We rent out small pick-and-place machines to packing and assembly lines. For their vertical axis and hand we need a compact non-rotating air cylinder with a six-stem vacuum head.

1. We take 600 a year, as a mid-priced product.
2. The stroke is 25 mm, at 50 to 500 mm/s.
3. Air is 0.6 MPa, 1.0 MPa at most. At 0.6 MPa the hand must press goods home with 132 N, spread evenly over the cups.
4. It lifts 0.12 kg at -60 kPa. Our six push-on cups sit evenly on a 26.5 mm circle; each needs a neck 4 mm across and 3 mm long under a 5.8 mm button.
5. The hand takes 0.2 N m about the stroke and turns no more than 1 degree either way. Fully out, the suction points may move 0.5 mm sideways either way. The machine accelerates sideways at up to 10 m/s².
6. Limits: 115 mm long retracted and 350 g. The fixed part fits a 40 mm square and the hand a 50 mm circle, fittings and hoses apart.
7. Mounting is on a 25.5 mm square: two M5 bolts right through from the front, or four M6 threads at the rear under counterbores 9 mm wide and 7 mm deep.
8. Our M5 fittings have up to 4 mm of thread. All fixed connections go on one face. The vacuum hose is 6 x 4 mm.
9. Our round 4 mm magnetic switches must report both ends of travel, from whichever face is free.
10. It works indoors at 5 to 40 °C over clean goods. Whatever the rod carries out must be drawn off; a -60 kPa suction line with an M5 fitting is available.
11. Customers open or lose the speed valves. The cylinder must survive that.
12. Our workshop must be able to change worn running seals with hand keys.

# The design

**What sets the bore**

The pressing force decides it. I count on 70% of the theoretical push, leaving the rest for friction and back pressure. A 16 mm bore gives 0.7 × 0.6 × 201 = 84 N, too little. A 20 mm bore gives 0.7 × 0.6 × 314 = 132 N. The full push is 188 N at 0.6 MPa and 314 N at 1.0 MPa. The payload weighs only 1.2 N, so it matters for the stops and side loads, not for the bore.

**Stopping the hand from turning**

Two guide rods beside a round piston rod would be stiff. With 6 mm rods and 2 mm walls they need 20 + 2 × (2 + 6 + 2) = 40 mm, the whole width allowed, with no depth left for switches on those two sides. I make the piston rod itself hexagonal and run it in a hexagonal guide. The body is then 36 mm square.

The rod is 304 stainless, 8.95 mm across flats and turned to 10 mm over its corners. The guide is phosphor bronze with a 9 mm hexagonal hole. Its flange is pressed into the front plate, the guide housing. The press is kept to 0.01 to 0.05 mm, because it closes the hole by an estimated half of that. With the rod held to ±0.003 mm and the hole to ±0.005 mm, the largest play at the pressed mouth is about 0.053 mm. The trimmed flat reaches 2.23 mm from its middle, so the roll is 0.0265 / 2.23 rad = 0.7 degrees each way.

Torque passes from guide to housing to a 3 mm dowel in the body. At 14.5 mm from the axis, 0.2 N m puts 14 N on the dowel, or 2 MPa in shear.

**Keeping the suction points in place**

The guide alone is 9 mm long and would let the hand tilt. An acetal wear ring behind the piston is the second bearing. The two are 24 mm apart at full extension, the worst case, with the stem tips 69 mm ahead of the guide's middle. Radial play of 0.03 mm at the guide and 0.04 mm at the ring gives 0.03 + 0.07 × 69 / 24 = 0.23 mm at the tips. Roll adds 0.16 mm on the 13.25 mm radius.

Sideways acceleration adds little. With the payload's centre taken 20 mm ahead of the stem tips, payload and head, 0.12 and 0.09 kg at 10 m/s², load the guide with about 8 N and the ring with 6 N.

**Metal stops for open valves**

Rubber bumpers would fit the length limit, but they are two more wearing parts and they soften the end position. I use metal stops and limit the speed inside the body. The front port opens through a 1.05 mm orifice and the rear through 1.2 mm. Choked exhaust leaves at about 200 m/s, referred to cylinder pressure. With a flow coefficient of 0.8, the outward speed is 0.8 × 0.866 × 200 / 245 = 0.57 m/s. The return speed is much the same.

With 0.25 kg moving, the energy is ½ × 0.25 × 0.57² = 0.04 J. I estimate a blow of 3 kN, still to be tested. Two M4 screws hold the front plates. M3 screws at 1 N m would each clamp with about 1 / (0.2 × 0.003) = 1,670 N, and the pair's 3.3 kN would only just match the blow plus 0.3 kN of air push. At 2.5 N m the M4 pair clamps with 2 × 2.5 / (0.2 × 0.004) = 6,250 N, 1.9 times that load.

**The body and its piston**

The body is sawn from 6063 extrusion and bored blind, leaving a 4 mm floor. A separate rear cover would add a joint and a gasket. Extrusion suits 600 a year only because this is a stock compact-cylinder section; a die of our own would not pay. Two switch grooves run the length of every face. The bore is honed, hard anodised and polished.

Piston, ring magnet and spacer stack on the rod's 5.97 mm shank, and the rod's end is swaged over the spacer. The piston's hub is 0.2 mm longer than the magnet, so the brittle ring carries no clamping load. Piston and spacer are turned 6061. The stops allow 25.3 mm, which leaves 0.3 mm for tolerances.

**Clean goods below a greased rod**

The rod seal lies in an open bore of the rod cover, and the guide backs it. In front of the guide the housing has a 13 mm chamber with an M5 suction port. Air enters round the rod through about 17 mm² and leaves through a 1.2 mm orifice of 1.1 mm². The pressure drop is therefore at the orifice, and the suction does not pull grease out of the guide.

The cover is turned and then milled, and the housing milled, both from 6061 and anodised.

**Vacuum to six stems round a central screw**

A two-piece head with a milled channel needs a ring gasket round the stems and screws outside it. At 40 mm diameter only 4.25 mm remains there. A 50 mm head would hold them, but with (50 / 40)² = 1.56 times the metal on the moving side. I drill a ladder instead: two passages through four stem holes, two rungs joining them, one drilling through the fifth stem hole, and the inlet through the sixth. Five set screws with sealant plug the mouths. The passages are 3 mm wide and clear the central screw hole by 2.4 mm.

The head is 6061, 40 mm across and 17 mm thick, turned and broached. Its hexagonal pocket has 0.02 mm of play on the rod. The stems are turned from brass hexagon, each with an O-ring held behind its thread. The hose elbow is bought and swivels until its stud is tightened. It must stay out of 35 to 105 degrees from the tangent, where nut or hose would meet the housing's corner. The hose moves with the head, so the machine must leave it a free loop.

**Assembly and service**

The dowel goes into the body and the swaged piston into the greased bore. The cover follows, then the rod seal over the rod's cone, the housing with its guide, and the two screws. The M5 mounting bolts go in before the head, because the head covers them. Their heads sit 2 mm clear of it when retracted. The finished head goes on last, with one M5 screw.

For service, hand keys remove the head, any through bolts and the front plates. The rod seal, tube gasket, piston seal and wear ring are then within reach. The O-ring under the piston is not; it is replaced with the rod and piston as a set.

**Check against the brief**

1. Volume: every process suits 600 a year. Price: not costed; quotes are needed before release.
2. Stroke: met, 25 mm with 0.3 mm in hand. Speed: 500 mm/s lies close under the orifices' 570; to be tested, as is smooth running at 50 mm/s.
3. Force: not shown. Friction and back pressure may take 56 N at most, to be measured before release; beyond that the bore must grow. Six stems evenly round the axis share the push.
4. Lift: to be tested. A safety factor of four needs 4.7 N at rest. At 10 m/s² sideways, with friction taken as 0.5, it needs 0.12 × (9.81 + 10 / 0.5) × 4 = 14 N, or 40 mm² of effective area per cup. The cup seats are met.
5. Torque: met, 2 MPa in the dowel. Roll: 0.7 degrees when new, at the ends of the tolerances; 0.012 mm of wear a side makes it 1 degree, so the guide needs a wear test. Sideways play: 0.39 mm by the sizes above; bore tolerance and wear are still to be tested.
6. Size: met, at 102 mm long, 36 mm square, and a hand within 41.5 mm over one plug that stands 0.6 mm proud. Mass: met by estimate, 170 g fixed and 135 g moving.
7. Mounting: met, but the head must come off to reach the through bolts. The two M6 threads on the through holes start from a 5.4 mm hole, so they have only about half their full height.
8. Connections: met, with three M5 ports on one face, room for 4 mm of fitting thread in each, and a 6 x 4 elbow.
9. Switches: they fit every face, but slide in from the rear, so before the cylinder is mounted; switching is to be tested.
10. Drawing off: to be tested. There is no scraper ahead of the chamber; if grease gets past, one must be added. Temperature: met, as even the polyurethane hose serves -20 to 60 °C.
11. Open valves: to be tested. The cover screws clamp with 1.9 times the load, but the blow in that load is an estimate. The first stroke after the air has been dumped meets no back pressure and may be faster. If that blow is too hard, the supply needs a soft-start valve, which isn't in the model yet.
12. Seal change: met for the running seals.

Two weak spots remain. There is no brake, so only seal friction holds the hand up when the air is dumped, and it may sink. The 1.5 mm gap behind the head closes with 147 N at 0.6 MPa, and the machine has to guard it. The guard must enclose the whole stroke and dump the air when opened, since customers reach for the speed valves beside the gap.

Still open:

- Blow on the stops: it holds up release until it is measured with the M4 cover screws, first stroke after a dump included.
- Pressing force and price: they hold up release until friction and back pressure are measured and quotes are in.
- Guard: the buyer's machine needs it before any cylinder runs at a customer's. Its shape and its switch for the dump valve have to be worked out with the buyer; the model that follows doesn't have it.
- Sinking hand: the buyer has to say whether it may sink after a dump; if not, a rod lock must be added.

design.py (build123d, millimetres) builds the pieces and their assembly, and ends with product, the parts list, where each made piece names the folder of its shop programs. Its other words: bodies: what moves as one, the first standing still; joins: how the copies of a body hold; joints: a tree, each at 0 in the pose drawn; flexible: thin and springy; stops: copies that meet at the end of a range; order: each copy with the way it comes from, and how far; show: about six seconds of the product at work; stands: false if it is held, hung or bolted down; mounted: what a wall, door or bench holds; set: formed after fitting; tube: a soft hose that may be pinched shut; part_of: the larger machine; yearly: how many are made in a year; spec: the ratings, loads, sizes and flows of such a product; drives: what moves each axis; tools: tool points with their payload; tolerances: datums, sizes and fits that matter, by piece.

FILE: design.py
"""Compact non-rotating air cylinder, 20 mm bore and 25 mm stroke, with a six-stem vacuum head."""
from math import cos, pi, radians, sin, sqrt, tan

from build123d import *


# Each piece is built about its own Z, the way the rod extends; the ports face +X.

# Threads (ISO metric coarse) and drilled holes
M4, M5, M6 = 4, 5, 6
PITCH = {M4: 0.7, M5: 0.8, M6: 1.0}
TAP_RUN_OUT = 1.75  # pitches of core hole under a blind thread
DRILL_POINT = 140
THREAD_MOUTH = 0.3
M4_CLEAR, M5_CLEAR = 4.5, 5.5
EDGE_BREAK = 0.2
LEAD_IN = 0.3

# Standard parts
CAP_HEADS = {M4: (7, 0.3, 3, 2.2), M5: (8.5, 0.4, 4, 2.75)}  # ISO 4762: diameter, chamfer, key, depth of the socket
SCREW_TIP = 0.75  # pitches
PLUG_KEY, PLUG_SOCKET = 2.5, 2  # ISO 4026 M5
DOWEL_D, DOWEL_LENGTH = 3, 14  # ISO 2338 m6

# Cylinder
BORE = 20
STROKE = 25
TRAVEL = STROKE + 0.3  # the stroke is held to +1/0, so the stops leave room for the pieces' tolerances
SQUARE = 36
OVER_CORNERS = 47
HOLE_SQUARE = 25.5
THROUGH_CORNERS = [(s * HOLE_SQUARE / 2, s * HOLE_SQUARE / 2) for s in (1, -1)]  # the host's two M5 x 75 bolts, put in before the head
SCREW_CORNERS = [(x, -y) for x, y in THROUGH_CORNERS]  # the cover screws
DOWEL_AT = (-14.5, 0)  # one pin clocks cover and housing on the body
DOWEL_SLIP, DOWEL_CLEAR, DOWEL_PILOT = DOWEL_D + 0.02, DOWEL_D + 0.1, DOWEL_D - 0.2  # in the housing, in the cover, before reaming
DOWEL_ROOM, REAMER_ROOM = 0.5, 1  # over the pin's end, and of pilot hole under a reamed one

# Body
BODY_LENGTH = 54.5
REAR_WALL = 4
BORE_DEPTH = BODY_LENGTH - REAR_WALL
BORE_LEAD, BORE_LEAD_ANGLE = 1.2, 30
BORE_LEAD_WIDTH = BORE_LEAD * tan(radians(BORE_LEAD_ANGLE))
GROOVE_PITCH = 11
GROOVE_MOUTH, GROOVE_LIP = 3.2, 0.3
GROOVE_D, GROOVE_SUNK = 4.3, 2.5  # takes a round 4 mm reed or solid-state switch
FRONT_PORT, REAR_PORT = 9, BODY_LENGTH - 5.5  # M5 x 0.8 air ports, from the front face
FITTING_THREAD, TAP_LEAD = 4, 2  # M5 fittings have up to 4 mm of thread, and a bottoming tap 2 pitches of lead
PORT_THREAD = FITTING_THREAD + TAP_LEAD * PITCH[M5]
FRONT_ORIFICE, REAR_ORIFICE = 1.05, 1.2  # they choke the exhaust, and so limit the piston's speed
MOUNT_HOLE = 5.4  # passes an M5 bolt
MOUNT_BORE, MOUNT_BORE_DEPTH, MOUNT_THREAD = 9, 7, 10  # M6 under each rear counterbore
COVER_THREAD = 12.5
DOWEL_SUNK = 6

# Rod cover
COVER_THICK = 5
SPIGOT_D, SPIGOT_LENGTH = BORE - 0.05, 6.5
NOSE_D, NOSE_LENGTH = 16, 8.7  # leaves the front port open at full stroke
GASKET_BORE, GASKET_CORD = 17.5, 1.5
GASKET_ROOT, GASKET_GROOVE, GASKET_AT = 17.6, 2, 3.2
ROD_HOLE = 10.5
GLAND_D, SEAL_ROOM = 14.5, 3.4  # one open bore takes the rod seal and then the guide, which backs it
GLAND_LEAD, GLAND_LEAD_ANGLE = 1.2, 25
GLAND_MOUTH = GLAND_D + 2 * GLAND_LEAD * tan(radians(GLAND_LEAD_ANGLE))

# Guide housing
HOUSING_THICK = 10
RELIEF_PORT = 4.5  # M5 x 0.8, from the rear face
RELIEF_ORIFICE = 1.2  # takes the whole drop of the suction, so that the guide keeps its grease
CHAMBER_D, HOUSING_LIP = 13, 1  # in front of the guide, and open to the air round the rod
SEAT_FLATS, SEAT_CORNER, SEAT_DEPTH = 18, 3.5, 3  # hexagonal seat of the guide's flange
SCREW_BORE = 8  # for the cover screws; the mounting bolts have the same counterbore as at the rear
SCREW_BORE_DEPTH = 5.5  # sinks an M5 cap head clear of the retracted head
COVER_SCREW = 20  # M4
DOWEL_IN_HOUSING = DOWEL_LENGTH - DOWEL_SUNK - COVER_THICK + DOWEL_ROOM

# Guide: its flange clocks it in the housing, and its barrel centres both in the cover
GUIDE_D, GUIDE_LENGTH, GUIDE_FLATS = GLAND_D - 0.04, 9, 9
FLANGE_FLATS, FLANGE_CORNER, FLANGE = SEAT_FLATS + 0.03, SEAT_CORNER + 0.5, SEAT_DEPTH - 0.2  # a light press, since it closes the hole
ROD_BAND, GUIDE_BAND, PRESS_BAND = 0.003, 0.005, 0.01  # plus or minus across the flats of the rod, the guide's hole, and flange and seat
GUIDE_MOUTH = GUIDE_FLATS + 2 * EDGE_BREAK  # leaves a gap under 0.25 all round behind the rod seal
GREASE_D, GREASE_WIDTH = 11, 2  # groove in the middle of its length
GUIDE_REAR = COVER_THICK + SEAT_DEPTH - GUIDE_LENGTH
GLAND_DEPTH = COVER_THICK - GUIDE_REAR + SEAL_ROOM

# Rod: its play in the pressed guide lets it roll 0.7 degrees each way at most
ROD_FLATS, ROD_CORNERS = GUIDE_FLATS - 0.05, 10
ROD_OUT = 6
ROD_THREAD = 8.5  # M5 x 0.8
ROD_END_D, ROD_LEAD_ANGLE = 7.8, 25  # a cone that opens the rod seal's lip
ROD_LEAD = (ROD_CORNERS - ROD_END_D) / 2 / tan(radians(ROD_LEAD_ANGLE))
PISTON_HOLE = 6
SHANK_D = PISTON_HOLE - 0.03
SWAGE_D, SWAGE_HEIGHT = 8, 1.5  # formed by orbital riveting
SWAGE_STOCK = SWAGE_HEIGHT * (SWAGE_D / SHANK_D) ** 2

# Piston, magnet, spacer and wear ring
PISTON_D, LAND = BORE - 0.3, 1
PISTON_NOSE = 1
PISTON_ROOT, PISTON_GROOVE = 14, 2.4
MAGNET_D, MAGNET_BORE, MAGNET_THICK = 19, 13, 4
HUB_D, HUB_LENGTH = MAGNET_BORE - 0.2, MAGNET_THICK + 0.2
PISTON_LENGTH = PISTON_NOSE + 2 * LAND + PISTON_GROOVE + HUB_LENGTH
RING_CORD, RING_SEAT_D, RING_SEAT_DEPTH = 1, 7.6, 1.4  # O-ring on the rod's shank, in the end of the hub
SPACER_LENGTH = BORE_DEPTH - NOSE_LENGTH - TRAVEL - PISTON_LENGTH
WEAR_D, WEAR_ROOT, WEAR_WIDTH, WEAR_SLIT = BORE - 0.08, 17.9, 2.5, 1
WEAR_GROOVE = WEAR_WIDTH + 0.2
BOSS_D = 14  # leaves the rear port open when retracted
SWAGE_ROOM_D, SWAGE_ROOM = 10, 2
SHANK_LENGTH = PISTON_LENGTH + SPACER_LENGTH - SWAGE_ROOM
ROD_LENGTH = ROD_OUT + HOUSING_THICK + COVER_THICK + NOSE_LENGTH + TRAVEL

# Seals, drawn at their free size
SEAL_WIDTH, SEAL_LIPS = 3, 1.5
SEAL_EDGE, SEAL_BEVEL = 0.3, 0.15  # each sealing edge lies behind a bevel, clear of the mould's parting
SEAL_SQUEEZE = 0.25  # of each lip
SEAL_HEEL_D, SEAL_LIP_D = GLAND_D + 0.06, GLAND_D + 2 * SEAL_SQUEEZE
SEAL_HEEL_PLAY = 0.05  # round the rod
VEE_MOUTH_D, VEE_ROOT_D = 13.4, 12.7  # the vee's outer flank
VEE_MOUTH_OFF, VEE_ROOT_OFF = 0.55, 0.85  # its inner flank, from the rod: the lip is equally thick all round
CROWN_D, CROWN_WIDTH, FOOT_WIDTH, FOOT_HEIGHT = BORE + 1, 1.4, 2.1, 1

# Head: a ladder of five plugged drillings and the inlet links the six stems round the central screw
HEAD_D, HEAD_THICK, HEAD_CHAMFER = 40, 17, 0.4
HEAD_TURN = 30  # from the ports to the inlet
POCKET_D, POCKET_DEPTH, POCKET_MOUTH = 9.2, 4.5, 10.8
POCKET_FLATS, POCKET_HEX = ROD_FLATS + 0.02, 3.5  # sets the stems within 0.3 degrees of the rod's flats
HEAD_BORE, HEAD_BORE_DEPTH = 9.5, 5.5
HEAD_SCREW = 14
STEMS, STEM_CIRCLE = 6, 26.5
STEM_TAP = 8.3  # its core hole runs on into the passage
PASSAGE_LEVEL = 7  # from the rear face
PASSAGE_D, OVERRUN = 3, 0.5
RAIL = STEM_CIRCLE / 2 * cos(radians(360 / STEMS))
RUNG = STEM_CIRCLE / 2 * sin(radians(360 / STEMS))
PLUG_LENGTH, PLUG_TAP = 5, 6.8
# Plugged drillings: the angle the mouth faces; then its offset, the plug's top and the drilling's end, all from the axis
DRILLINGS = [(180, 0, 20.6, RAIL), *[(90, s * RAIL, 18.5, -RUNG) for s in (1, -1)], *[(0, s * RUNG, 14.3, -RAIL) for s in (1, -1)]]
INLET_FACE = 19.5  # flat across the rim, for the M5 x 0.8 inlet
INLET_TAP = 6.3

# Stem, for a push-on suction cup
STEM_FLATS, STEM_HEX, STEM_HEX_CHAMFER = 8, 6, 30
COLLAR_D, COLLAR = 6.5, 3
NECK_D, NECK = 4, 3
BUTTON_D, BUTTON, BUTTON_ROUND = 5.8, 2, 0.7
STEM_CHAMFER = 0.4
STEM_BORE = 1.8
STEM_THREAD, STEM_RELIEF_D, STEM_RELIEF = 5.5, 3.8, 1.6  # M5 x 0.8
THREAD_START = 0.6
STEM_CORNERS = STEM_FLATS / cos(radians(30))
STEM_HEX_DROP = (STEM_CORNERS - STEM_FLATS) / 2 * tan(radians(STEM_HEX_CHAMFER))
STEM_HEIGHT = STEM_HEX + COLLAR + NECK + BUTTON
STEM_SHANK = STEM_RELIEF + STEM_THREAD
STEM_SEAT_D, STEM_SEAT_DEPTH = 5.4, 1.4  # in the head, for the O-ring that is captive in the thread's relief

# Hose elbow, for 6 x 4 tube
ELBOW_CUBE, ELBOW_BALL = 8.5, 12
ELBOW_NECK_D, ELBOW_HEIGHT = 6.8, 6
ELBOW_SWING = 31  # clamped by the stud; keep it out of 35 to 105 degrees, where nut or hose meets the housing's corner
WASHER_D, WASHER_BORE, WASHER = 7, 5.1, 0.5  # the elbow's sealing washers
ELBOW_ROOM_D, ELBOW_ROOM, ELBOW_WAY = 6.4, 3, 2.5
STUD_HEAD_D, STUD_HEAD, STUD_SUNK, STUD_SLOT, STUD_SLOT_DEPTH = 7.4, 1.2, 1, 1, 0.7
STUD_THREAD = 5
STUD_SEAT = ELBOW_HEIGHT + ELBOW_CUBE / 2 - STUD_SUNK
STUD_LENGTH = STUD_SEAT + WASHER + STUD_THREAD
NIPPLE_D, NIPPLE_PITCH, NIPPLE_END = 7, 0.75, 7.5
BARB_D, BARB_END = 4.3, 11.5
NUT_D, NUT_LENGTH, NUT_AT = 8.3, 7.5, 4.5
NUT_THREAD, NUT_GRIP = 4, 5.9
KNURLS, KNURL_ROWS, KNURL_DEPTH = 28, 10, 0.2
HOSE_D, HOSE_BORE = 6, 4
HOSE_IN_NUT, HOSE_RADIUS, HOSE_BEND, HOSE_TAIL = 5, 55, 10, 25

ROLL = 21.5
HALF_FLAT = sqrt(OVER_CORNERS**2 - SQUARE**2) / 2
AXIS_HEIGHT = SQUARE / 2 * cos(radians(ROLL)) + HALF_FLAT * sin(radians(ROLL))

UP = (Align.CENTER, Align.CENTER, Align.MIN)
DOWN = (Align.CENTER, Align.CENTER, Align.MAX)


def point_length(d):
    return d / 2 / tan(radians(DRILL_POINT / 2))


def core_depth(d, thread):
    return thread + TAP_RUN_OUT * PITCH[d]


def half_section(*points):
    """A closed outline of (radius, z), to be revolved about Z."""
    with BuildSketch(Plane.XZ) as section:
        with BuildLine():
            Polyline(*points, close=True)
        make_face()
    return section.sketch


def drilled_hole(d, depth):
    """The room of a blind hole, from z = 0 down, with the drill's point."""
    with BuildPart() as hole:
        revolve(half_section((0, 0), (d / 2, 0), (d / 2, -depth), (0, -depth - point_length(d))), Axis.Z)
    return hole.part


def tapped_hole(d, thread, mouth=THREAD_MOUTH):
    """The room of a blind tapped hole, from z = 0 down."""
    with BuildPart() as hole:
        add(drilled_hole(d - PITCH[d], core_depth(d, thread)))
        Cylinder(d / 2, thread, align=DOWN)
        if mouth:
            Cone(d / 2, d / 2 + mouth, mouth, align=DOWN)
    return hole.part


def dowel_hole(d, depth):
    """The room of a blind reamed hole for the dowel, from z = 0 down."""
    with BuildPart() as hole:
        add(drilled_hole(DOWEL_PILOT, depth + REAMER_ROOM))
        Cylinder(d / 2, depth, align=DOWN)
        Cone(d / 2, d / 2 + LEAD_IN, LEAD_IN, align=DOWN)
    return hole.part


def port(orifice):
    """The room of an M5 port, from z = 0 down: a flat floor, and an orifice on to the axis."""
    with BuildPart() as hole:
        Cylinder((M5 - PITCH[M5]) / 2, core_depth(M5, PORT_THREAD), align=DOWN)
        Cylinder(M5 / 2, PORT_THREAD, align=DOWN)
        Cone(M5 / 2, M5 / 2 + THREAD_MOUTH, THREAD_MOUTH, align=DOWN)
        Cylinder(orifice / 2, SQUARE / 2, align=DOWN)
    return hole.part


def port_plane(z):
    return Plane((SQUARE / 2, 0, z), z_dir=(1, 0, 0))


def rim_plane(facing, offset, out):
    """A plane across a drilling of the head, `out` from the axis, facing the drilling's mouth."""
    return Plane(Rot(0, 0, facing) * Plane((out, offset, PASSAGE_LEVEL), x_dir=(0, 1, 0), z_dir=(1, 0, 0)).location)


def outline():
    """The square with trimmed corners that body, cover and housing share."""
    with BuildSketch() as square:
        Rectangle(SQUARE, SQUARE)
        Circle(OVER_CORNERS / 2, mode=Mode.INTERSECT)
    return square.sketch


def extruded_section():
    """The body's section, with two switch grooves in each face."""
    with BuildSketch() as section:
        add(outline())
        with PolarLocations(SQUARE / 2 - GROOVE_SUNK, 4):
            with GridLocations(0, GROOVE_PITCH, 1, 2):
                Circle(GROOVE_D / 2, mode=Mode.SUBTRACT)
                Rectangle(2 * GROOVE_SUNK, GROOVE_MOUTH, align=(Align.MIN, Align.CENTER), mode=Mode.SUBTRACT)
        fillet(section.vertices().filter_by(lambda v: min(abs(v.X), abs(v.Y)) < GROOVE_PITCH), GROOVE_LIP)
    return section.sketch


def hexagon(flats, z=0, corners=None):
    """A hexagon with a flat toward +X; `corners` trims it to that diameter."""
    with BuildSketch(Plane.XY.offset(z)) as section:
        RegularPolygon(flats / 2, 6, major_radius=False, rotation=30)
        if corners:
            Circle(corners / 2, mode=Mode.INTERSECT)
    return section.sketch


def rounded_hexagon(flats, corner, z=0):
    with BuildSketch(Plane.XY.offset(z)) as section:
        add(hexagon(flats))
        fillet(section.vertices(), corner)
    return section.sketch


def round_the_rod(*levels):
    """A solid through sections that follow the rod's: each is (how far outside it, z)."""
    with BuildPart() as sleeve:
        loft([hexagon(ROD_FLATS + 2 * off, z, ROD_CORNERS + 2 * off) for off, z in levels], ruled=True)
    return sleeve.part


def circles(part, d, z=None):
    """The circular edges of that diameter, at height z or at any."""
    return part.edges().filter_by(GeomType.CIRCLE).filter_by(lambda e: abs(e.radius - d / 2) < 1e-4 and (z is None or abs(e.arc_center.Z - z) < 1e-4))


def make_body():
    with BuildPart() as body:
        extrude(outline(), -BODY_LENGTH)
        chamfer(body.faces().filter_by(Axis.Z).edges(), EDGE_BREAK)
        extrude(extruded_section(), -BODY_LENGTH, mode=Mode.INTERSECT)
        Hole(BORE / 2, BORE_DEPTH)
        Cone(BORE / 2, BORE / 2 + BORE_LEAD_WIDTH, BORE_LEAD, align=DOWN, mode=Mode.SUBTRACT)
        with Locations(*SCREW_CORNERS):
            add(tapped_hole(M4, COVER_THREAD), mode=Mode.SUBTRACT)
        with Locations(DOWEL_AT):
            add(dowel_hole(DOWEL_D, DOWEL_SUNK), mode=Mode.SUBTRACT)
        with Locations(*THROUGH_CORNERS):
            Hole(MOUNT_HOLE / 2)
        with Locations(Plane((0, 0, -BODY_LENGTH), z_dir=(0, 0, -1), x_dir=(1, 0, 0))):
            with GridLocations(HOLE_SQUARE, HOLE_SQUARE, 2, 2):
                Hole(MOUNT_BORE / 2, MOUNT_BORE_DEPTH)
                add(tapped_hole(M6, MOUNT_BORE_DEPTH + MOUNT_THREAD, 0), mode=Mode.SUBTRACT)
        for place, orifice in ((FRONT_PORT, FRONT_ORIFICE), (REAR_PORT, REAR_ORIFICE)):
            with Locations(port_plane(-place)):
                add(port(orifice), mode=Mode.SUBTRACT)
    return body.part


def make_rod_cover():
    with BuildPart() as cover:
        extrude(outline(), COVER_THICK)
        chamfer(cover.faces().sort_by(Axis.Z)[-1].edges(), EDGE_BREAK)
        Cylinder(SPIGOT_D / 2, SPIGOT_LENGTH, align=DOWN)
        Cylinder(NOSE_D / 2, NOSE_LENGTH, align=DOWN)
        with BuildSketch(Plane.XY.offset(-GASKET_AT)):
            Circle(BORE / 2)
            Circle(GASKET_ROOT / 2, mode=Mode.SUBTRACT)
        extrude(amount=GASKET_GROOVE / 2, both=True, mode=Mode.SUBTRACT)
        with Locations((0, 0, COVER_THICK)):
            CounterBoreHole(ROD_HOLE / 2, GLAND_D / 2, GLAND_DEPTH)
            Cone(GLAND_D / 2, GLAND_MOUTH / 2, GLAND_LEAD, align=DOWN, mode=Mode.SUBTRACT)
        for corners, size in ((THROUGH_CORNERS, M5_CLEAR), (SCREW_CORNERS, M4_CLEAR), ([DOWEL_AT], DOWEL_CLEAR)):
            with Locations(*corners):
                Hole(size / 2)
        chamfer(circles(cover, SPIGOT_D, -SPIGOT_LENGTH) + circles(cover, NOSE_D, -NOSE_LENGTH) + circles(cover, ROD_HOLE, -NOSE_LENGTH), LEAD_IN)
    return cover.part


def make_guide_housing():
    with BuildPart() as housing:
        extrude(outline(), HOUSING_THICK)
        chamfer(housing.faces().filter_by(Axis.Z).edges(), EDGE_BREAK)
        extrude(rounded_hexagon(SEAT_FLATS, SEAT_CORNER), SEAT_DEPTH, mode=Mode.SUBTRACT)
        chamfer(housing.faces().sort_by(Axis.Z)[0].inner_wires().edges(), LEAD_IN)
        with Locations(Plane((0, 0, 0), z_dir=(0, 0, -1))):
            CounterBoreHole(ROD_HOLE / 2, CHAMBER_D / 2, HOUSING_THICK - HOUSING_LIP)
        with Locations(Plane(DOWEL_AT, z_dir=(0, 0, -1))):
            add(dowel_hole(DOWEL_SLIP, DOWEL_IN_HOUSING), mode=Mode.SUBTRACT)
        with Locations((0, 0, HOUSING_THICK)):
            with Locations(*THROUGH_CORNERS):
                CounterBoreHole(M5_CLEAR / 2, MOUNT_BORE / 2, SCREW_BORE_DEPTH)
            with Locations(*SCREW_CORNERS):
                CounterBoreHole(M4_CLEAR / 2, SCREW_BORE / 2, SCREW_BORE_DEPTH)
        with Locations(port_plane(RELIEF_PORT)):
            add(port(RELIEF_ORIFICE), mode=Mode.SUBTRACT)
    return housing.part


def make_guide():
    """The face that backs the rod seal is at z = 0."""
    with BuildPart() as guide:
        Cylinder(GUIDE_D / 2, GUIDE_LENGTH, align=UP)
        extrude(rounded_hexagon(FLANGE_FLATS, FLANGE_CORNER, GUIDE_LENGTH), -FLANGE)
        chamfer(guide.faces().sort_by(Axis.Z)[-1].edges() + circles(guide, GUIDE_D, 0), LEAD_IN)
        extrude(hexagon(GUIDE_FLATS), GUIDE_LENGTH, mode=Mode.SUBTRACT)
        Cone(GUIDE_MOUTH / 2, 0, GUIDE_MOUTH / 2, align=UP, mode=Mode.SUBTRACT)
        with Locations((0, 0, GUIDE_LENGTH / 2)):
            Cylinder(GREASE_D / 2, GREASE_WIDTH, mode=Mode.SUBTRACT)
    return guide.part


def make_rod(swaged=True):
    """The shoulder for the piston is at z = 0; before swaging, the head is a longer shank."""
    with BuildPart() as rod:
        revolve(half_section((0, 0), (ROD_CORNERS / 2, 0), (ROD_CORNERS / 2, ROD_LENGTH - ROD_LEAD), (ROD_END_D / 2, ROD_LENGTH), (0, ROD_LENGTH)), Axis.Z)
        extrude(hexagon(ROD_FLATS), ROD_LENGTH, mode=Mode.INTERSECT)
        Cylinder(SHANK_D / 2, SHANK_LENGTH, align=DOWN)
        with Locations((0, 0, -SHANK_LENGTH)):
            if swaged:
                Cylinder(SWAGE_D / 2, SWAGE_HEIGHT, align=DOWN)
            else:
                Cylinder(SHANK_D / 2, SWAGE_STOCK, align=DOWN)
        chamfer(rod.faces().sort_by(Axis.Z)[0].edges(), LEAD_IN)
        with Locations((0, 0, ROD_LENGTH)):
            add(tapped_hole(M5, ROD_THREAD), mode=Mode.SUBTRACT)
    return rod.part


def make_piston():
    with BuildPart() as piston:
        Cylinder(NOSE_D / 2, PISTON_NOSE, align=DOWN)
        Cylinder(HUB_D / 2, PISTON_LENGTH, align=DOWN)
        with Locations((0, 0, -PISTON_NOSE)):
            Cylinder(PISTON_ROOT / 2, 2 * LAND + PISTON_GROOVE, align=DOWN)
            with Locations((0, 0, 0), (0, 0, -LAND - PISTON_GROOVE)):
                Cylinder(PISTON_D / 2, LAND, align=DOWN)
        with Locations(Plane((0, 0, -PISTON_LENGTH), z_dir=(0, 0, -1))):
            CounterBoreHole(PISTON_HOLE / 2, RING_SEAT_D / 2, RING_SEAT_DEPTH)
        chamfer(circles(piston, HUB_D, -PISTON_LENGTH) + circles(piston, PISTON_D, -PISTON_NOSE), LEAD_IN)
        chamfer(circles(piston, RING_SEAT_D, -PISTON_LENGTH) + circles(piston, PISTON_HOLE, 0), LEAD_IN)
    return piston.part


def make_spacer():
    with BuildPart() as spacer:
        Cylinder(BOSS_D / 2, SPACER_LENGTH, align=DOWN)
        Cylinder(WEAR_ROOT / 2, 2 * LAND + WEAR_GROOVE, align=DOWN)
        with Locations((0, 0, 0), (0, 0, -LAND - WEAR_GROOVE)):
            Cylinder(PISTON_D / 2, LAND, align=DOWN)
        with Locations(Plane((0, 0, -SPACER_LENGTH), z_dir=(0, 0, -1))):
            CounterBoreHole(PISTON_HOLE / 2, SWAGE_ROOM_D / 2, SWAGE_ROOM)
        chamfer(circles(spacer, BOSS_D, -SPACER_LENGTH) + circles(spacer, PISTON_D, -2 * LAND - WEAR_GROOVE), LEAD_IN)
        chamfer(circles(spacer, PISTON_HOLE, 0), LEAD_IN)
    return spacer.part


def make_wear_ring():
    with BuildPart() as ring:
        with BuildSketch():
            Circle(WEAR_D / 2)
            Circle(WEAR_ROOT / 2, mode=Mode.SUBTRACT)
            Rectangle(BORE, WEAR_SLIT, align=(Align.MAX, Align.CENTER), mode=Mode.SUBTRACT)
        extrude(amount=WEAR_WIDTH / 2, both=True)
    return ring.part


def rod_seal_opening():
    """The seal's hole: the rod's section, narrowing toward the lip."""
    return round_the_rod((SEAL_BEVEL - SEAL_SQUEEZE, 0), (-SEAL_SQUEEZE, SEAL_EDGE), (SEAL_HEEL_PLAY, SEAL_LIPS), (SEAL_HEEL_PLAY, SEAL_WIDTH))


def rod_seal_vee():
    """The groove between the lips: round outside, like the rod inside."""
    with BuildPart() as vee:
        Cone(VEE_MOUTH_D / 2, VEE_ROOT_D / 2, SEAL_LIPS, align=UP)
        add(round_the_rod((VEE_MOUTH_OFF, 0), (VEE_ROOT_OFF, SEAL_LIPS)), mode=Mode.SUBTRACT)
    return vee.part


def rod_seal_outside():
    lip, heel = SEAL_LIP_D / 2, SEAL_HEEL_D / 2
    with BuildPart() as outside:
        revolve(half_section((0, 0), (lip - SEAL_BEVEL, 0), (lip, SEAL_EDGE), (heel, SEAL_LIPS), (heel, SEAL_WIDTH), (0, SEAL_WIDTH)), Axis.Z)
    return outside.part


def make_rod_seal():
    """Two lips at z = 0 face the pressure."""
    with BuildPart() as seal:
        add(rod_seal_outside())
        add(rod_seal_vee(), mode=Mode.SUBTRACT)
        add(rod_seal_opening(), mode=Mode.SUBTRACT)
    return seal.part


def make_piston_seal():
    with BuildPart() as seal:
        with BuildSketch(Plane.XZ):
            with Locations((PISTON_ROOT / 2, 0)):
                Rectangle(FOOT_HEIGHT, FOOT_WIDTH, align=(Align.MIN, Align.CENTER))
                SlotOverall((CROWN_D - PISTON_ROOT) / 2, CROWN_WIDTH, align=(Align.MIN, Align.CENTER))
        revolve(axis=Axis.Z)
    return seal.part


def make_magnet():
    with BuildPart() as magnet:
        Cylinder(MAGNET_D / 2, MAGNET_THICK, align=UP)
        Hole(MAGNET_BORE / 2)
    return magnet.part


def make_o_ring(bore, cord):
    with BuildPart() as ring:
        Torus((bore + cord) / 2, cord / 2)
    return ring.part


def make_head():
    with BuildPart() as head:
        Cylinder(HEAD_D / 2, HEAD_THICK, align=UP)
        chamfer(circles(head, HEAD_D), HEAD_CHAMFER)
        with Locations((INLET_FACE, 0, 0)):
            Box(HEAD_D, HEAD_D, HEAD_THICK, align=(Align.MIN, Align.CENTER, Align.MIN), mode=Mode.SUBTRACT)
        Cylinder(POCKET_D / 2, POCKET_DEPTH, align=UP, mode=Mode.SUBTRACT)
        chamfer(circles(head, POCKET_D, 0), (POCKET_MOUTH - POCKET_D) / 2)
        with BuildSketch():
            RegularPolygon(POCKET_FLATS / 2, 6, major_radius=False, rotation=30 - HEAD_TURN)
        extrude(amount=POCKET_HEX, mode=Mode.SUBTRACT)
        with Locations((0, 0, HEAD_THICK)):
            CounterBoreHole(M5_CLEAR / 2, HEAD_BORE / 2, HEAD_BORE_DEPTH)
            with PolarLocations(STEM_CIRCLE / 2, STEMS):
                add(tapped_hole(M5, STEM_TAP, 0), mode=Mode.SUBTRACT)
                Hole(STEM_SEAT_D / 2, STEM_SEAT_DEPTH)
        for facing, offset, plug, end in DRILLINGS:
            with Locations(rim_plane(facing, offset, HEAD_D / 2)):
                Hole(M5 / 2, HEAD_D / 2 - plug + PLUG_TAP)
                Hole((M5 - PITCH[M5]) / 2, HEAD_D / 2 - plug + core_depth(M5, PLUG_TAP))
                add(drilled_hole(PASSAGE_D, HEAD_D / 2 - end + OVERRUN), mode=Mode.SUBTRACT)
        with Locations(rim_plane(0, 0, INLET_FACE)):
            Hole(M5 / 2, INLET_TAP)
            Hole((M5 - PITCH[M5]) / 2, core_depth(M5, INLET_TAP))
            add(drilled_hole(PASSAGE_D, INLET_FACE - RAIL + OVERRUN), mode=Mode.SUBTRACT)
        chamfer(circles(head, HEAD_BORE, HEAD_THICK) + circles(head, STEM_SEAT_D, HEAD_THICK), LEAD_IN)
    return head.part


def make_stem():
    """The face that bears on the head is at z = 0."""
    with BuildPart() as stem:
        revolve(half_section((0, 0), (STEM_CORNERS / 2, 0), (STEM_CORNERS / 2, STEM_HEX - STEM_HEX_DROP), (STEM_FLATS / 2, STEM_HEX), (0, STEM_HEX)), Axis.Z)
        extrude(hexagon(STEM_FLATS), STEM_HEX, mode=Mode.INTERSECT)
        Cylinder(COLLAR_D / 2, STEM_HEX + COLLAR, align=UP)
        Cylinder(NECK_D / 2, STEM_HEIGHT, align=UP)
        with Locations((0, 0, STEM_HEIGHT)):
            Cylinder(BUTTON_D / 2, BUTTON, align=DOWN)
        Cylinder(STEM_RELIEF_D / 2, STEM_SHANK, align=DOWN)
        with Locations((0, 0, -STEM_SHANK)):
            Cylinder(M5 / 2, STEM_THREAD, align=UP)
        fillet(circles(stem, BUTTON_D, STEM_HEIGHT), BUTTON_ROUND)
        chamfer(circles(stem, COLLAR_D, STEM_HEX + COLLAR), STEM_CHAMFER)
        chamfer(circles(stem, M5, -STEM_SHANK), THREAD_START)
        Hole(STEM_BORE / 2)
    return stem.part


def make_washer():
    with BuildPart() as washer:
        Cylinder(WASHER_D / 2, WASHER, align=UP)
        Hole(WASHER_BORE / 2)
    return washer.part


def make_elbow():
    """It swivels on the stud, along Z; the nipple points along +X."""
    with BuildPart() as elbow:
        with Locations((0, 0, ELBOW_HEIGHT)):
            Box(ELBOW_CUBE, ELBOW_CUBE, ELBOW_CUBE)
            Sphere(ELBOW_BALL / 2, mode=Mode.INTERSECT)
        Cylinder(ELBOW_NECK_D / 2, ELBOW_HEIGHT, align=UP)
        with Locations(Plane((0, 0, ELBOW_HEIGHT), z_dir=(1, 0, 0))):
            Cylinder(NIPPLE_D / 2, NIPPLE_END, align=UP)
            Cylinder(BARB_D / 2, BARB_END, align=UP)
            chamfer(circles(elbow, BARB_D).sort_by(Axis.X)[-1], LEAD_IN)
            Cylinder(ELBOW_WAY / 2, BARB_END, align=UP, mode=Mode.SUBTRACT)
        Hole((M5 + 0.1) / 2)
        with Locations((0, 0, ELBOW_HEIGHT)):
            Cylinder(ELBOW_ROOM_D / 2, ELBOW_ROOM, mode=Mode.SUBTRACT)
        with Locations((0, 0, STUD_SEAT - WASHER)):
            Cylinder((STUD_HEAD_D + 0.1) / 2, ELBOW_CUBE, align=UP, mode=Mode.SUBTRACT)
    return elbow.part


def make_elbow_stud():
    cross_hole = ELBOW_HEIGHT - STUD_SEAT
    with BuildPart() as stud:
        Cylinder(STUD_HEAD_D / 2, STUD_HEAD, align=UP)
        Cylinder(M5 / 2, STUD_LENGTH, align=DOWN)
        chamfer(circles(stud, M5, -STUD_LENGTH) + circles(stud, STUD_HEAD_D, STUD_HEAD), LEAD_IN)
        with Locations((0, 0, STUD_HEAD)):
            Box(STUD_HEAD_D, STUD_SLOT, STUD_SLOT_DEPTH, align=DOWN, mode=Mode.SUBTRACT)
        with Locations((0, 0, cross_hole + ELBOW_ROOM / 2)):
            Cylinder(ELBOW_ROOM / 2, STUD_LENGTH, align=DOWN, mode=Mode.SUBTRACT)
        with Locations(Plane((0, 0, cross_hole), z_dir=(1, 0, 0))):
            Hole(ELBOW_WAY / 2)
    return stud.part


def knurl_row(row):
    """One section through the diamond knurl: crests and troughs change places from row to row."""
    with BuildSketch(Plane.XY.offset(NUT_LENGTH * row / KNURL_ROWS)) as section:
        Polygon(*[Vector(NUT_D / 2 - KNURL_DEPTH * ((k + row) % 2), 0).rotate(Axis.Z, k * 180 / KNURLS) for k in range(2 * KNURLS)], align=None)
    return section.sketch


def make_hose_nut():
    with BuildPart() as nut:
        loft([knurl_row(row) for row in range(KNURL_ROWS + 1)], ruled=True)
        Hole(NUT_GRIP / 2)
        Cylinder(NIPPLE_D / 2, NUT_THREAD, align=UP, mode=Mode.SUBTRACT)
    return nut.part


def hose_path():
    bend = radians(HOSE_BEND)
    with BuildLine(Plane.XZ) as path:
        Line((0, 0), (HOSE_IN_NUT, 0))
        JernArc((HOSE_IN_NUT, 0), (1, 0), HOSE_RADIUS, -HOSE_BEND)
        PolarLine((HOSE_IN_NUT + HOSE_RADIUS * sin(bend), HOSE_RADIUS * (cos(bend) - 1)), HOSE_TAIL, -HOSE_BEND)
    return path.wire()


def make_hose():
    with BuildPart() as hose:
        with BuildSketch(Plane.YZ):
            Circle(HOSE_D / 2)
            Circle(HOSE_BORE / 2, mode=Mode.SUBTRACT)
        sweep(path=hose_path())
    return hose.part


def make_cap_screw(d, length):
    head_d, edge, key, socket = CAP_HEADS[d]
    with BuildPart() as screw:
        Cylinder(head_d / 2, d, align=UP)
        Cylinder(d / 2, length, align=DOWN)
        chamfer(circles(screw, head_d, d), edge)
        chamfer(circles(screw, d, -length), SCREW_TIP * PITCH[d])
        extrude(hexagon(key, d), -socket, mode=Mode.SUBTRACT)
    return screw.part


def make_dowel():
    with BuildPart() as dowel:
        Cylinder(DOWEL_D / 2, DOWEL_LENGTH, align=UP)
        chamfer(circles(dowel, DOWEL_D), LEAD_IN)
    return dowel.part


def make_plug():
    """A set screw, put in with thread sealant."""
    with BuildPart() as plug:
        Cylinder(M5 / 2, PLUG_LENGTH, align=DOWN)
        chamfer(circles(plug, M5, -PLUG_LENGTH), THREAD_START)
        chamfer(circles(plug, M5, 0), LEAD_IN)
        extrude(hexagon(PLUG_KEY), -PLUG_SOCKET, mode=Mode.SUBTRACT)
    return plug.part


# Places: the unit's frame has its origin on the body's front face
UNIT = Pos(0, 0, AXIS_HEIGHT) * Rot(-ROLL, 0, 0) * Plane((0, 0, 0), x_dir=(0, 0, -1), z_dir=(-1, 0, 0)).location
FRONT = COVER_THICK + HOUSING_THICK
PISTON = UNIT * Pos(0, 0, -NOSE_LENGTH - TRAVEL)
SPACER = PISTON * Pos(0, 0, -PISTON_LENGTH)
HEAD = UNIT * Pos(0, 0, FRONT + ROD_OUT - POCKET_DEPTH) * Rot(0, 0, HEAD_TURN)
STEM_SEATS = [HEAD * Pos(0, 0, HEAD_THICK) * place for place in PolarLocations(STEM_CIRCLE / 2, STEMS)]
PLUG_SEATS = [HEAD * rim_plane(facing, offset, plug).location for facing, offset, plug, _ in DRILLINGS]
INLET = HEAD * rim_plane(0, 0, INLET_FACE).location
ELBOW = INLET * Pos(0, 0, WASHER) * Rot(0, 0, -ELBOW_SWING)
HOSE = ELBOW * Pos(NIPPLE_END, 0, ELBOW_HEIGHT)


def at(place, x=0, y=0, z=0):
    return list((place * Pos(x, y, z)).position)


def way(place, x=0, y=0, z=1):
    return list((place * Pos(x, y, z)).position - place.position)

if __name__ == "__main__":
    stem, stem_gasket, washer, plug = make_stem(), make_o_ring(STEM_RELIEF_D, RING_CORD), make_washer(), make_plug()
    cover_screw = make_cap_screw(M4, COVER_SCREW)
    assembly = Compound(children=[
        UNIT * make_body(),  # Body-1
        UNIT * Pos(*DOWEL_AT, -DOWEL_SUNK) * make_dowel(),  # Dowel-1
        UNIT * make_rod_cover(),  # Rod cover-1
        UNIT * Pos(0, 0, -GASKET_AT) * make_o_ring(GASKET_BORE, GASKET_CORD),  # Tube gasket-1
        UNIT * Pos(0, 0, GUIDE_REAR - SEAL_WIDTH) * make_rod_seal(),  # Rod seal-1
        UNIT * Pos(0, 0, COVER_THICK) * make_guide_housing(),  # Guide housing-1
        UNIT * Pos(0, 0, GUIDE_REAR) * make_guide(),  # Guide-1
        *[UNIT * Pos(x, y, FRONT - SCREW_BORE_DEPTH) * cover_screw for x, y in SCREW_CORNERS],  # Cover screw
        PISTON * make_rod(),  # Rod-1
        PISTON * make_piston(),  # Piston-1
        SPACER * Pos(0, 0, RING_SEAT_DEPTH / 2) * make_o_ring(PISTON_HOLE, RING_CORD),  # Piston gasket-1
        PISTON * Pos(0, 0, -PISTON_NOSE - LAND - PISTON_GROOVE / 2) * make_piston_seal(),  # Piston seal-1
        SPACER * make_magnet(),  # Magnet-1
        SPACER * make_spacer(),  # Spacer-1
        SPACER * Pos(0, 0, -LAND - WEAR_GROOVE / 2) * make_wear_ring(),  # Wear ring-1
        HEAD * make_head(),  # Head-1
        HEAD * Pos(0, 0, HEAD_THICK - HEAD_BORE_DEPTH) * make_cap_screw(M5, HEAD_SCREW),  # Head screw-1
        *[seat * stem for seat in STEM_SEATS],  # Stem
        *[seat * Pos(0, 0, -STEM_SEAT_DEPTH / 2) * stem_gasket for seat in STEM_SEATS],  # Stem gasket
        *[seat * washer for seat in (INLET, ELBOW * Pos(0, 0, STUD_SEAT - WASHER))],  # Sealing washer
        *[seat * plug for seat in PLUG_SEATS],  # Plug
        ELBOW * make_elbow(),  # Elbow-1
        ELBOW * Pos(0, 0, STUD_SEAT) * Rot(0, 0, ELBOW_SWING) * make_elbow_stud(),  # Elbow stud-1
        ELBOW * Pos(NUT_AT, 0, ELBOW_HEIGHT) * Rot(0, 90, 0) * make_hose_nut(),  # Hose nut-1
        HOSE * make_hose(),  # Hose-1
    ])


def copies(name, count):
    return [f"{name}-{k + 1}" for k in range(count)]


def across_flats(flats, z, band):
    """The band of a hexagon, on one flat of each pair and gauged from the flat opposite."""
    return [{"at": at(place, z=z), "place": band} for place in PolarLocations(flats / 2, 3)]


OUT, BACK = way(UNIT), way(UNIT, z=-1)
STEM_COPIES, GASKET_COPIES, PLUG_COPIES = copies("Stem", STEMS), copies("Stem gasket", STEMS), copies("Plug", len(DRILLINGS))
HOSE_ELBOW = "hose elbow M5 for 6 x 4 tube"
WORKING_MPA, MOST_MPA, LOAD_RATIO, VACUUM_BAR = 0.6, 1.0, 0.7, 0.6
ROD_TORQUE = 200  # N mm that the guide is rated for
PISTON_AREA = pi * BORE**2 / 4

# Supplies, all from the host machine; nothing on the unit is electric:
#   air, 0.6 MPa (1.0 at most), five-port valve -> meter-out speed controller -> rear port: extends with 188 N
#                                               -> meter-out speed controller -> front port: retracts with 147 N
#   vacuum, -60 kPa, ejector -> hose -> elbow -> passages in the head -> six stems
#   suction -> relief port -> orifice -> chamber in front of the guide -> gap round the rod
#   the magnet works the host's switches in the grooves, and the host's dump valve is the stop
# The gap behind the head closes with the full pull: the host guards it.

product = {
    "name": "Compact non-rotating air cylinder with a six-stem vacuum head",
    "yearly": 600,
    "pieces": {
        "Body": {"folder": "body", "material": "aluminium 6063-T6", "finish": "anodised aluminium"},
        "Rod cover": {"folder": "rod_cover", "material": "aluminium 6061-T6", "finish": "anodised aluminium"},
        "Guide housing": {"folder": "guide_housing", "material": "aluminium 6061-T6", "finish": "anodised aluminium"},
        "Guide": {"folder": "guide", "material": "phosphor bronze", "finish": "bronze"},
        "Rod": {"folder": "rod", "material": "stainless steel 304", "finish": "stainless steel", "set": True,
                "threads": [{"male": False, "d": M5, "pitch": PITCH[M5], "from": [0, 0, ROD_LENGTH], "to": [0, 0, ROD_LENGTH - ROD_THREAD]}]},
        "Piston": {"folder": "piston", "material": "aluminium 6061-T6", "finish": "aluminium"},
        "Spacer": {"folder": "spacer", "material": "aluminium 6061-T6", "finish": "aluminium"},
        "Wear ring": {"folder": "wear_ring", "material": "acetal (POM)", "finish": "white plastic", "flexible": True},
        "Rod seal": {"folder": "rod_seal", "material": "rubber NBR", "finish": "black rubber"},
        "Head": {"folder": "head", "material": "aluminium 6061-T6", "finish": "aluminium",
                 "threads": [{"male": False, "d": M5, "pitch": PITCH[M5], "from": at(place, z=HEAD_THICK - STEM_SEAT_DEPTH), "to": at(place, z=HEAD_THICK - STEM_TAP)} for place in PolarLocations(STEM_CIRCLE / 2, STEMS)]},
        "Stem": {"folder": "stem", "material": "brass C360", "finish": "dark grey nickel",
                 "threads": [{"male": True, "d": M5, "pitch": PITCH[M5], "from": [0, 0, STEM_THREAD - STEM_SHANK], "to": [0, 0, -STEM_SHANK]}]},
        "Tube gasket": {"bought": f"ORING {GASKET_BORE}x{GASKET_CORD}", "material": "rubber NBR"},
        "Piston gasket": {"bought": f"ORING {PISTON_HOLE}x{RING_CORD}", "material": "rubber NBR"},
        "Stem gasket": {"bought": f"ORING {STEM_RELIEF_D}x{RING_CORD}", "material": "rubber NBR"},
        "Piston seal": {"bought": "pneumatic piston seal 20 x 14 x 2.1, NBR, 1 MPa", "material": "rubber NBR", "finish": "black rubber", "grams": 0.3},
        "Magnet": {"bought": "bonded ferrite ring magnet 19 x 13 x 4", "material": "ferrite", "finish": "dark grey plastic", "grams": 2.2},
        "Dowel": {"bought": f"ISO2338 {DOWEL_D}x{DOWEL_LENGTH}", "finish": "stainless steel"},
        "Cover screw": {"bought": f"ISO4762 M4x{COVER_SCREW}", "finish": "blackened steel"},  # class 12.9, tightened to 2.5 N m
        "Head screw": {"bought": f"ISO4762 M5x{HEAD_SCREW}", "finish": "stainless steel"},
        "Plug": {"bought": f"ISO4026 M5x{PLUG_LENGTH}", "finish": "stainless steel"},
        "Sealing washer": {"bought": "sealing washer for M5 fittings, 7 x 5.1 x 0.5, nitrile-faced stainless", "material": "stainless steel 304", "finish": "black paint", "grams": 0.06},
        "Elbow": {"bought": HOSE_ELBOW, "material": "brass", "finish": "blackened steel", "grams": 4,
                  "threads": [{"male": True, "d": NIPPLE_D, "pitch": NIPPLE_PITCH, "from": [ELBOW_CUBE / 2, 0, ELBOW_HEIGHT], "to": [NIPPLE_END, 0, ELBOW_HEIGHT]}]},
        "Elbow stud": {"bought": "hollow stud M5 for hose elbow", "material": "brass", "finish": "blackened steel", "grams": 1.7,
                       "threads": [{"male": True, "d": M5, "pitch": PITCH[M5], "from": [0, 0, -STUD_SEAT + 1], "to": [0, 0, -STUD_LENGTH]}]},
        "Hose nut": {"bought": "knurled cap nut M7 x 0.75 for hose elbow", "material": "brass", "finish": "blackened steel", "grams": 1.2,
                     "threads": [{"male": False, "d": NIPPLE_D, "pitch": NIPPLE_PITCH, "from": [0, 0, 0], "to": [0, 0, NUT_THREAD]}]},
        "Hose": {"bought": "polyurethane tube 6 x 4", "material": "TPU", "finish": "#d9b62c plastic", "tube": HOSE_D, "grams": 0.7},
    },
    "tolerances": {
        "Rod": {"features": across_flats(ROD_FLATS, ROD_LENGTH / 2, ROD_BAND)},
        "Guide": {"features": across_flats(GUIDE_FLATS, GUIDE_LENGTH - FLANGE / 2, GUIDE_BAND) + across_flats(FLANGE_FLATS, GUIDE_LENGTH - FLANGE / 2, PRESS_BAND)},
        "Guide housing": {"features": across_flats(SEAT_FLATS, SEAT_DEPTH / 2, PRESS_BAND)},
    },
    "bodies": {
        "cylinder": ["Body-1", "Dowel-1", "Rod cover-1", "Tube gasket-1", "Rod seal-1", "Guide housing-1", "Guide-1", *copies("Cover screw", 2)],
        "rod": ["Rod-1", "Piston-1", "Piston gasket-1", "Piston seal-1", "Magnet-1", "Spacer-1", "Wear ring-1", "Head-1", "Head screw-1",
                *STEM_COPIES, *GASKET_COPIES, *PLUG_COPIES, *copies("Sealing washer", 2), "Elbow-1", "Elbow stud-1", "Hose nut-1", "Hose-1"],
    },
    "joins": [
        ["Dowel-1", "Body-1", "press"],
        ["Guide-1", "Guide housing-1", "press"],  # any of its six positions is right
        ["Rod seal-1", "Rod cover-1", "press"],  # its outer lip grips the bore
        ["Rod-1", "Spacer-1", "stake"],
        ["Hose-1", "Elbow-1", "press"],  # stretched over the barb and squeezed by the nut
        ["Head screw-1", "Rod-1", "glue"],  # threadlocker that a key can undo
        *[[plug, "Head-1", "glue"] for plug in PLUG_COPIES],  # thread sealant
    ],
    "joints": [{"name": "stroke", "type": "slide", "on": "cylinder", "moves": "rod", "at": at(UNIT, z=FRONT), "axis": OUT, "range": [0, TRAVEL]}],
    "stops": [{"joint": "stroke", "at": 0, "between": ["Spacer-1", "Body-1"]}, {"joint": "stroke", "at": TRAVEL, "between": ["Piston-1", "Rod cover-1"]}],
    # The ratings are the push; the pull is 147 N and 245 N at the same pressures
    "drives": [{"joint": "stroke", "by": ["Body-1", "Piston-1"], "rated": round(WORKING_MPA * PISTON_AREA), "peak": round(MOST_MPA * PISTON_AREA), "speed": 500, "brake": False}],
    "tools": [{"on": "Head-1", "at": at(HEAD, z=HEAD_THICK + STEM_HEIGHT), "payload_kg": 0.12}],  # with six cups, which the user fits
    # Bore, rod, seals and the guide's groove get 1.3 g of grade 2 lithium soap grease as they go in
    "order": [
        {"put": ["Body-1"]},
        {"put": ["Dowel-1"], "from": OUT, "travel": 10},
        {"group": "piston", "steps": [
            {"put": ["Piston-1"]},
            {"put": ["Piston seal-1"], "from": BACK, "travel": 12},
            {"put": ["Piston gasket-1"], "from": BACK, "travel": 5},
            {"put": ["Magnet-1"], "from": BACK, "travel": 8},
            {"put": ["Spacer-1"], "from": BACK, "travel": 8},
            {"put": ["Rod-1"], "from": OUT, "travel": 22},
            {"put": ["Wear ring-1"], "from": BACK, "travel": 10}]},
        {"put": ["@piston"], "from": OUT, "travel": 55},
        {"group": "cover", "steps": [
            {"put": ["Rod cover-1"]},
            {"put": ["Tube gasket-1"], "from": BACK, "travel": 10}]},
        {"put": ["@cover"], "from": OUT, "travel": 32},
        {"put": ["Rod seal-1"], "from": OUT, "travel": 28},  # over the rod's cone, in plain view; the flats clock it
        {"group": "housing", "steps": [
            {"put": ["Guide housing-1"]},
            {"put": ["Guide-1"], "from": BACK, "travel": 14}]},
        {"put": ["@housing"], "from": OUT, "travel": 25},
        {"put": copies("Cover screw", 2), "from": OUT, "travel": 30},
        {"group": "head", "steps": [
            {"put": ["Head-1"]},
            *[{"put": [copy], "from": way(seat), "travel": 12} for copy, seat in zip(PLUG_COPIES, PLUG_SEATS)],
            *[step for stem, gasket in zip(STEM_COPIES, GASKET_COPIES) for step in (
                {"group": stem.lower(), "steps": [{"put": [stem]}, {"put": [gasket], "from": BACK, "travel": 9}]},
                {"put": [f"@{stem.lower()}"], "from": OUT, "travel": 12})],
            {"group": "elbow", "steps": [
                {"put": ["Elbow stud-1"]},
                *[{"put": [copy], "from": way(INLET, z=-1), "travel": 18} for copy in ("Sealing washer-2", "Elbow-1", "Sealing washer-1")]]},
            {"put": ["@elbow"], "from": way(INLET), "travel": 8},
            {"group": "hose", "steps": [
                {"put": ["Hose-1"]},
                {"put": ["Hose nut-1"], "from": way(HOSE, -1, 0, 0), "travel": 8}]},
            {"put": ["@hose"], "from": way(HOSE, 1, 0, 0), "travel": 10}]},
        {"put": ["@head"], "from": OUT, "travel": 15},
        {"put": ["Head screw-1"], "from": OUT, "travel": 36},
    ],
    "show": [{"move": {"stroke": end}, "seconds": 0.5} for end in (TRAVEL, TRAVEL, 0, 0) * 3],
    "stands": False, "mounted": ["Body-1"], "part_of": "pick-and-place machine",
    "spec": {
        "grams": 300, "size": [103, None, None],
        "mates": [["Body-1", "M5"], ["Guide housing-1", "M5"], ["Body-1", "M6"], ["Body-1", f"holes {HOLE_SQUARE}"]],
        "work": [{"drive": "stroke", "by": "fluid", "out": "stroke", "travel": STROKE, "newtons": round(LOAD_RATIO * WORKING_MPA * PISTON_AREA), "rated": round(WORKING_MPA * PISTON_AREA)}],
        "loads": [{"in": "Body-1", "bar": 10 * MOST_MPA},
                  {"on": "Head-1", "newtons": round(MOST_MPA * PISTON_AREA), "way": BACK, "at": at(HEAD, z=HEAD_THICK)},
                  {"on": "Head-1", "newtons": 2 * ROD_TORQUE / HEAD_D, "way": way(HEAD, 1, 0, 0), "at": at(HEAD, 0, -HEAD_D / 2, PASSAGE_LEVEL)}],
        "flows": [
            {"of": "air", "bar": 10 * MOST_MPA, "in": at(UNIT, SQUARE / 2 - PORT_THREAD / 2, 0, -REAR_PORT), "out": at(UNIT, -(BORE + BOSS_D) / 4, 0, -REAR_PORT - 0.4), "bore": 1},
            {"of": "air", "bar": 10 * MOST_MPA, "in": at(UNIT, SQUARE / 2 - PORT_THREAD / 2, 0, -FRONT_PORT), "out": at(UNIT, -(BORE + BOSS_D) / 4, 0, -NOSE_LENGTH - STROKE / 2), "bore": 1},
            # The rest run below atmospheric pressure; the suction is given as a positive figure
            {"of": "air", "bar": VACUUM_BAR, "in": at(UNIT, -(ROD_FLATS + ROD_HOLE) / 4, 0, FRONT - HOUSING_LIP / 2),
             "out": at(UNIT, SQUARE / 2 - PORT_THREAD / 2, 0, COVER_THICK + RELIEF_PORT), "bore": 0.8},
            *[{"of": "air", "bar": VACUUM_BAR, "in": at(seat, z=STEM_HEIGHT - BUTTON), "out": at(HOSE, *hose_path().position_at(0.85)), "bore": 1.5} for seat in STEM_SEATS],
        ],
    },
}
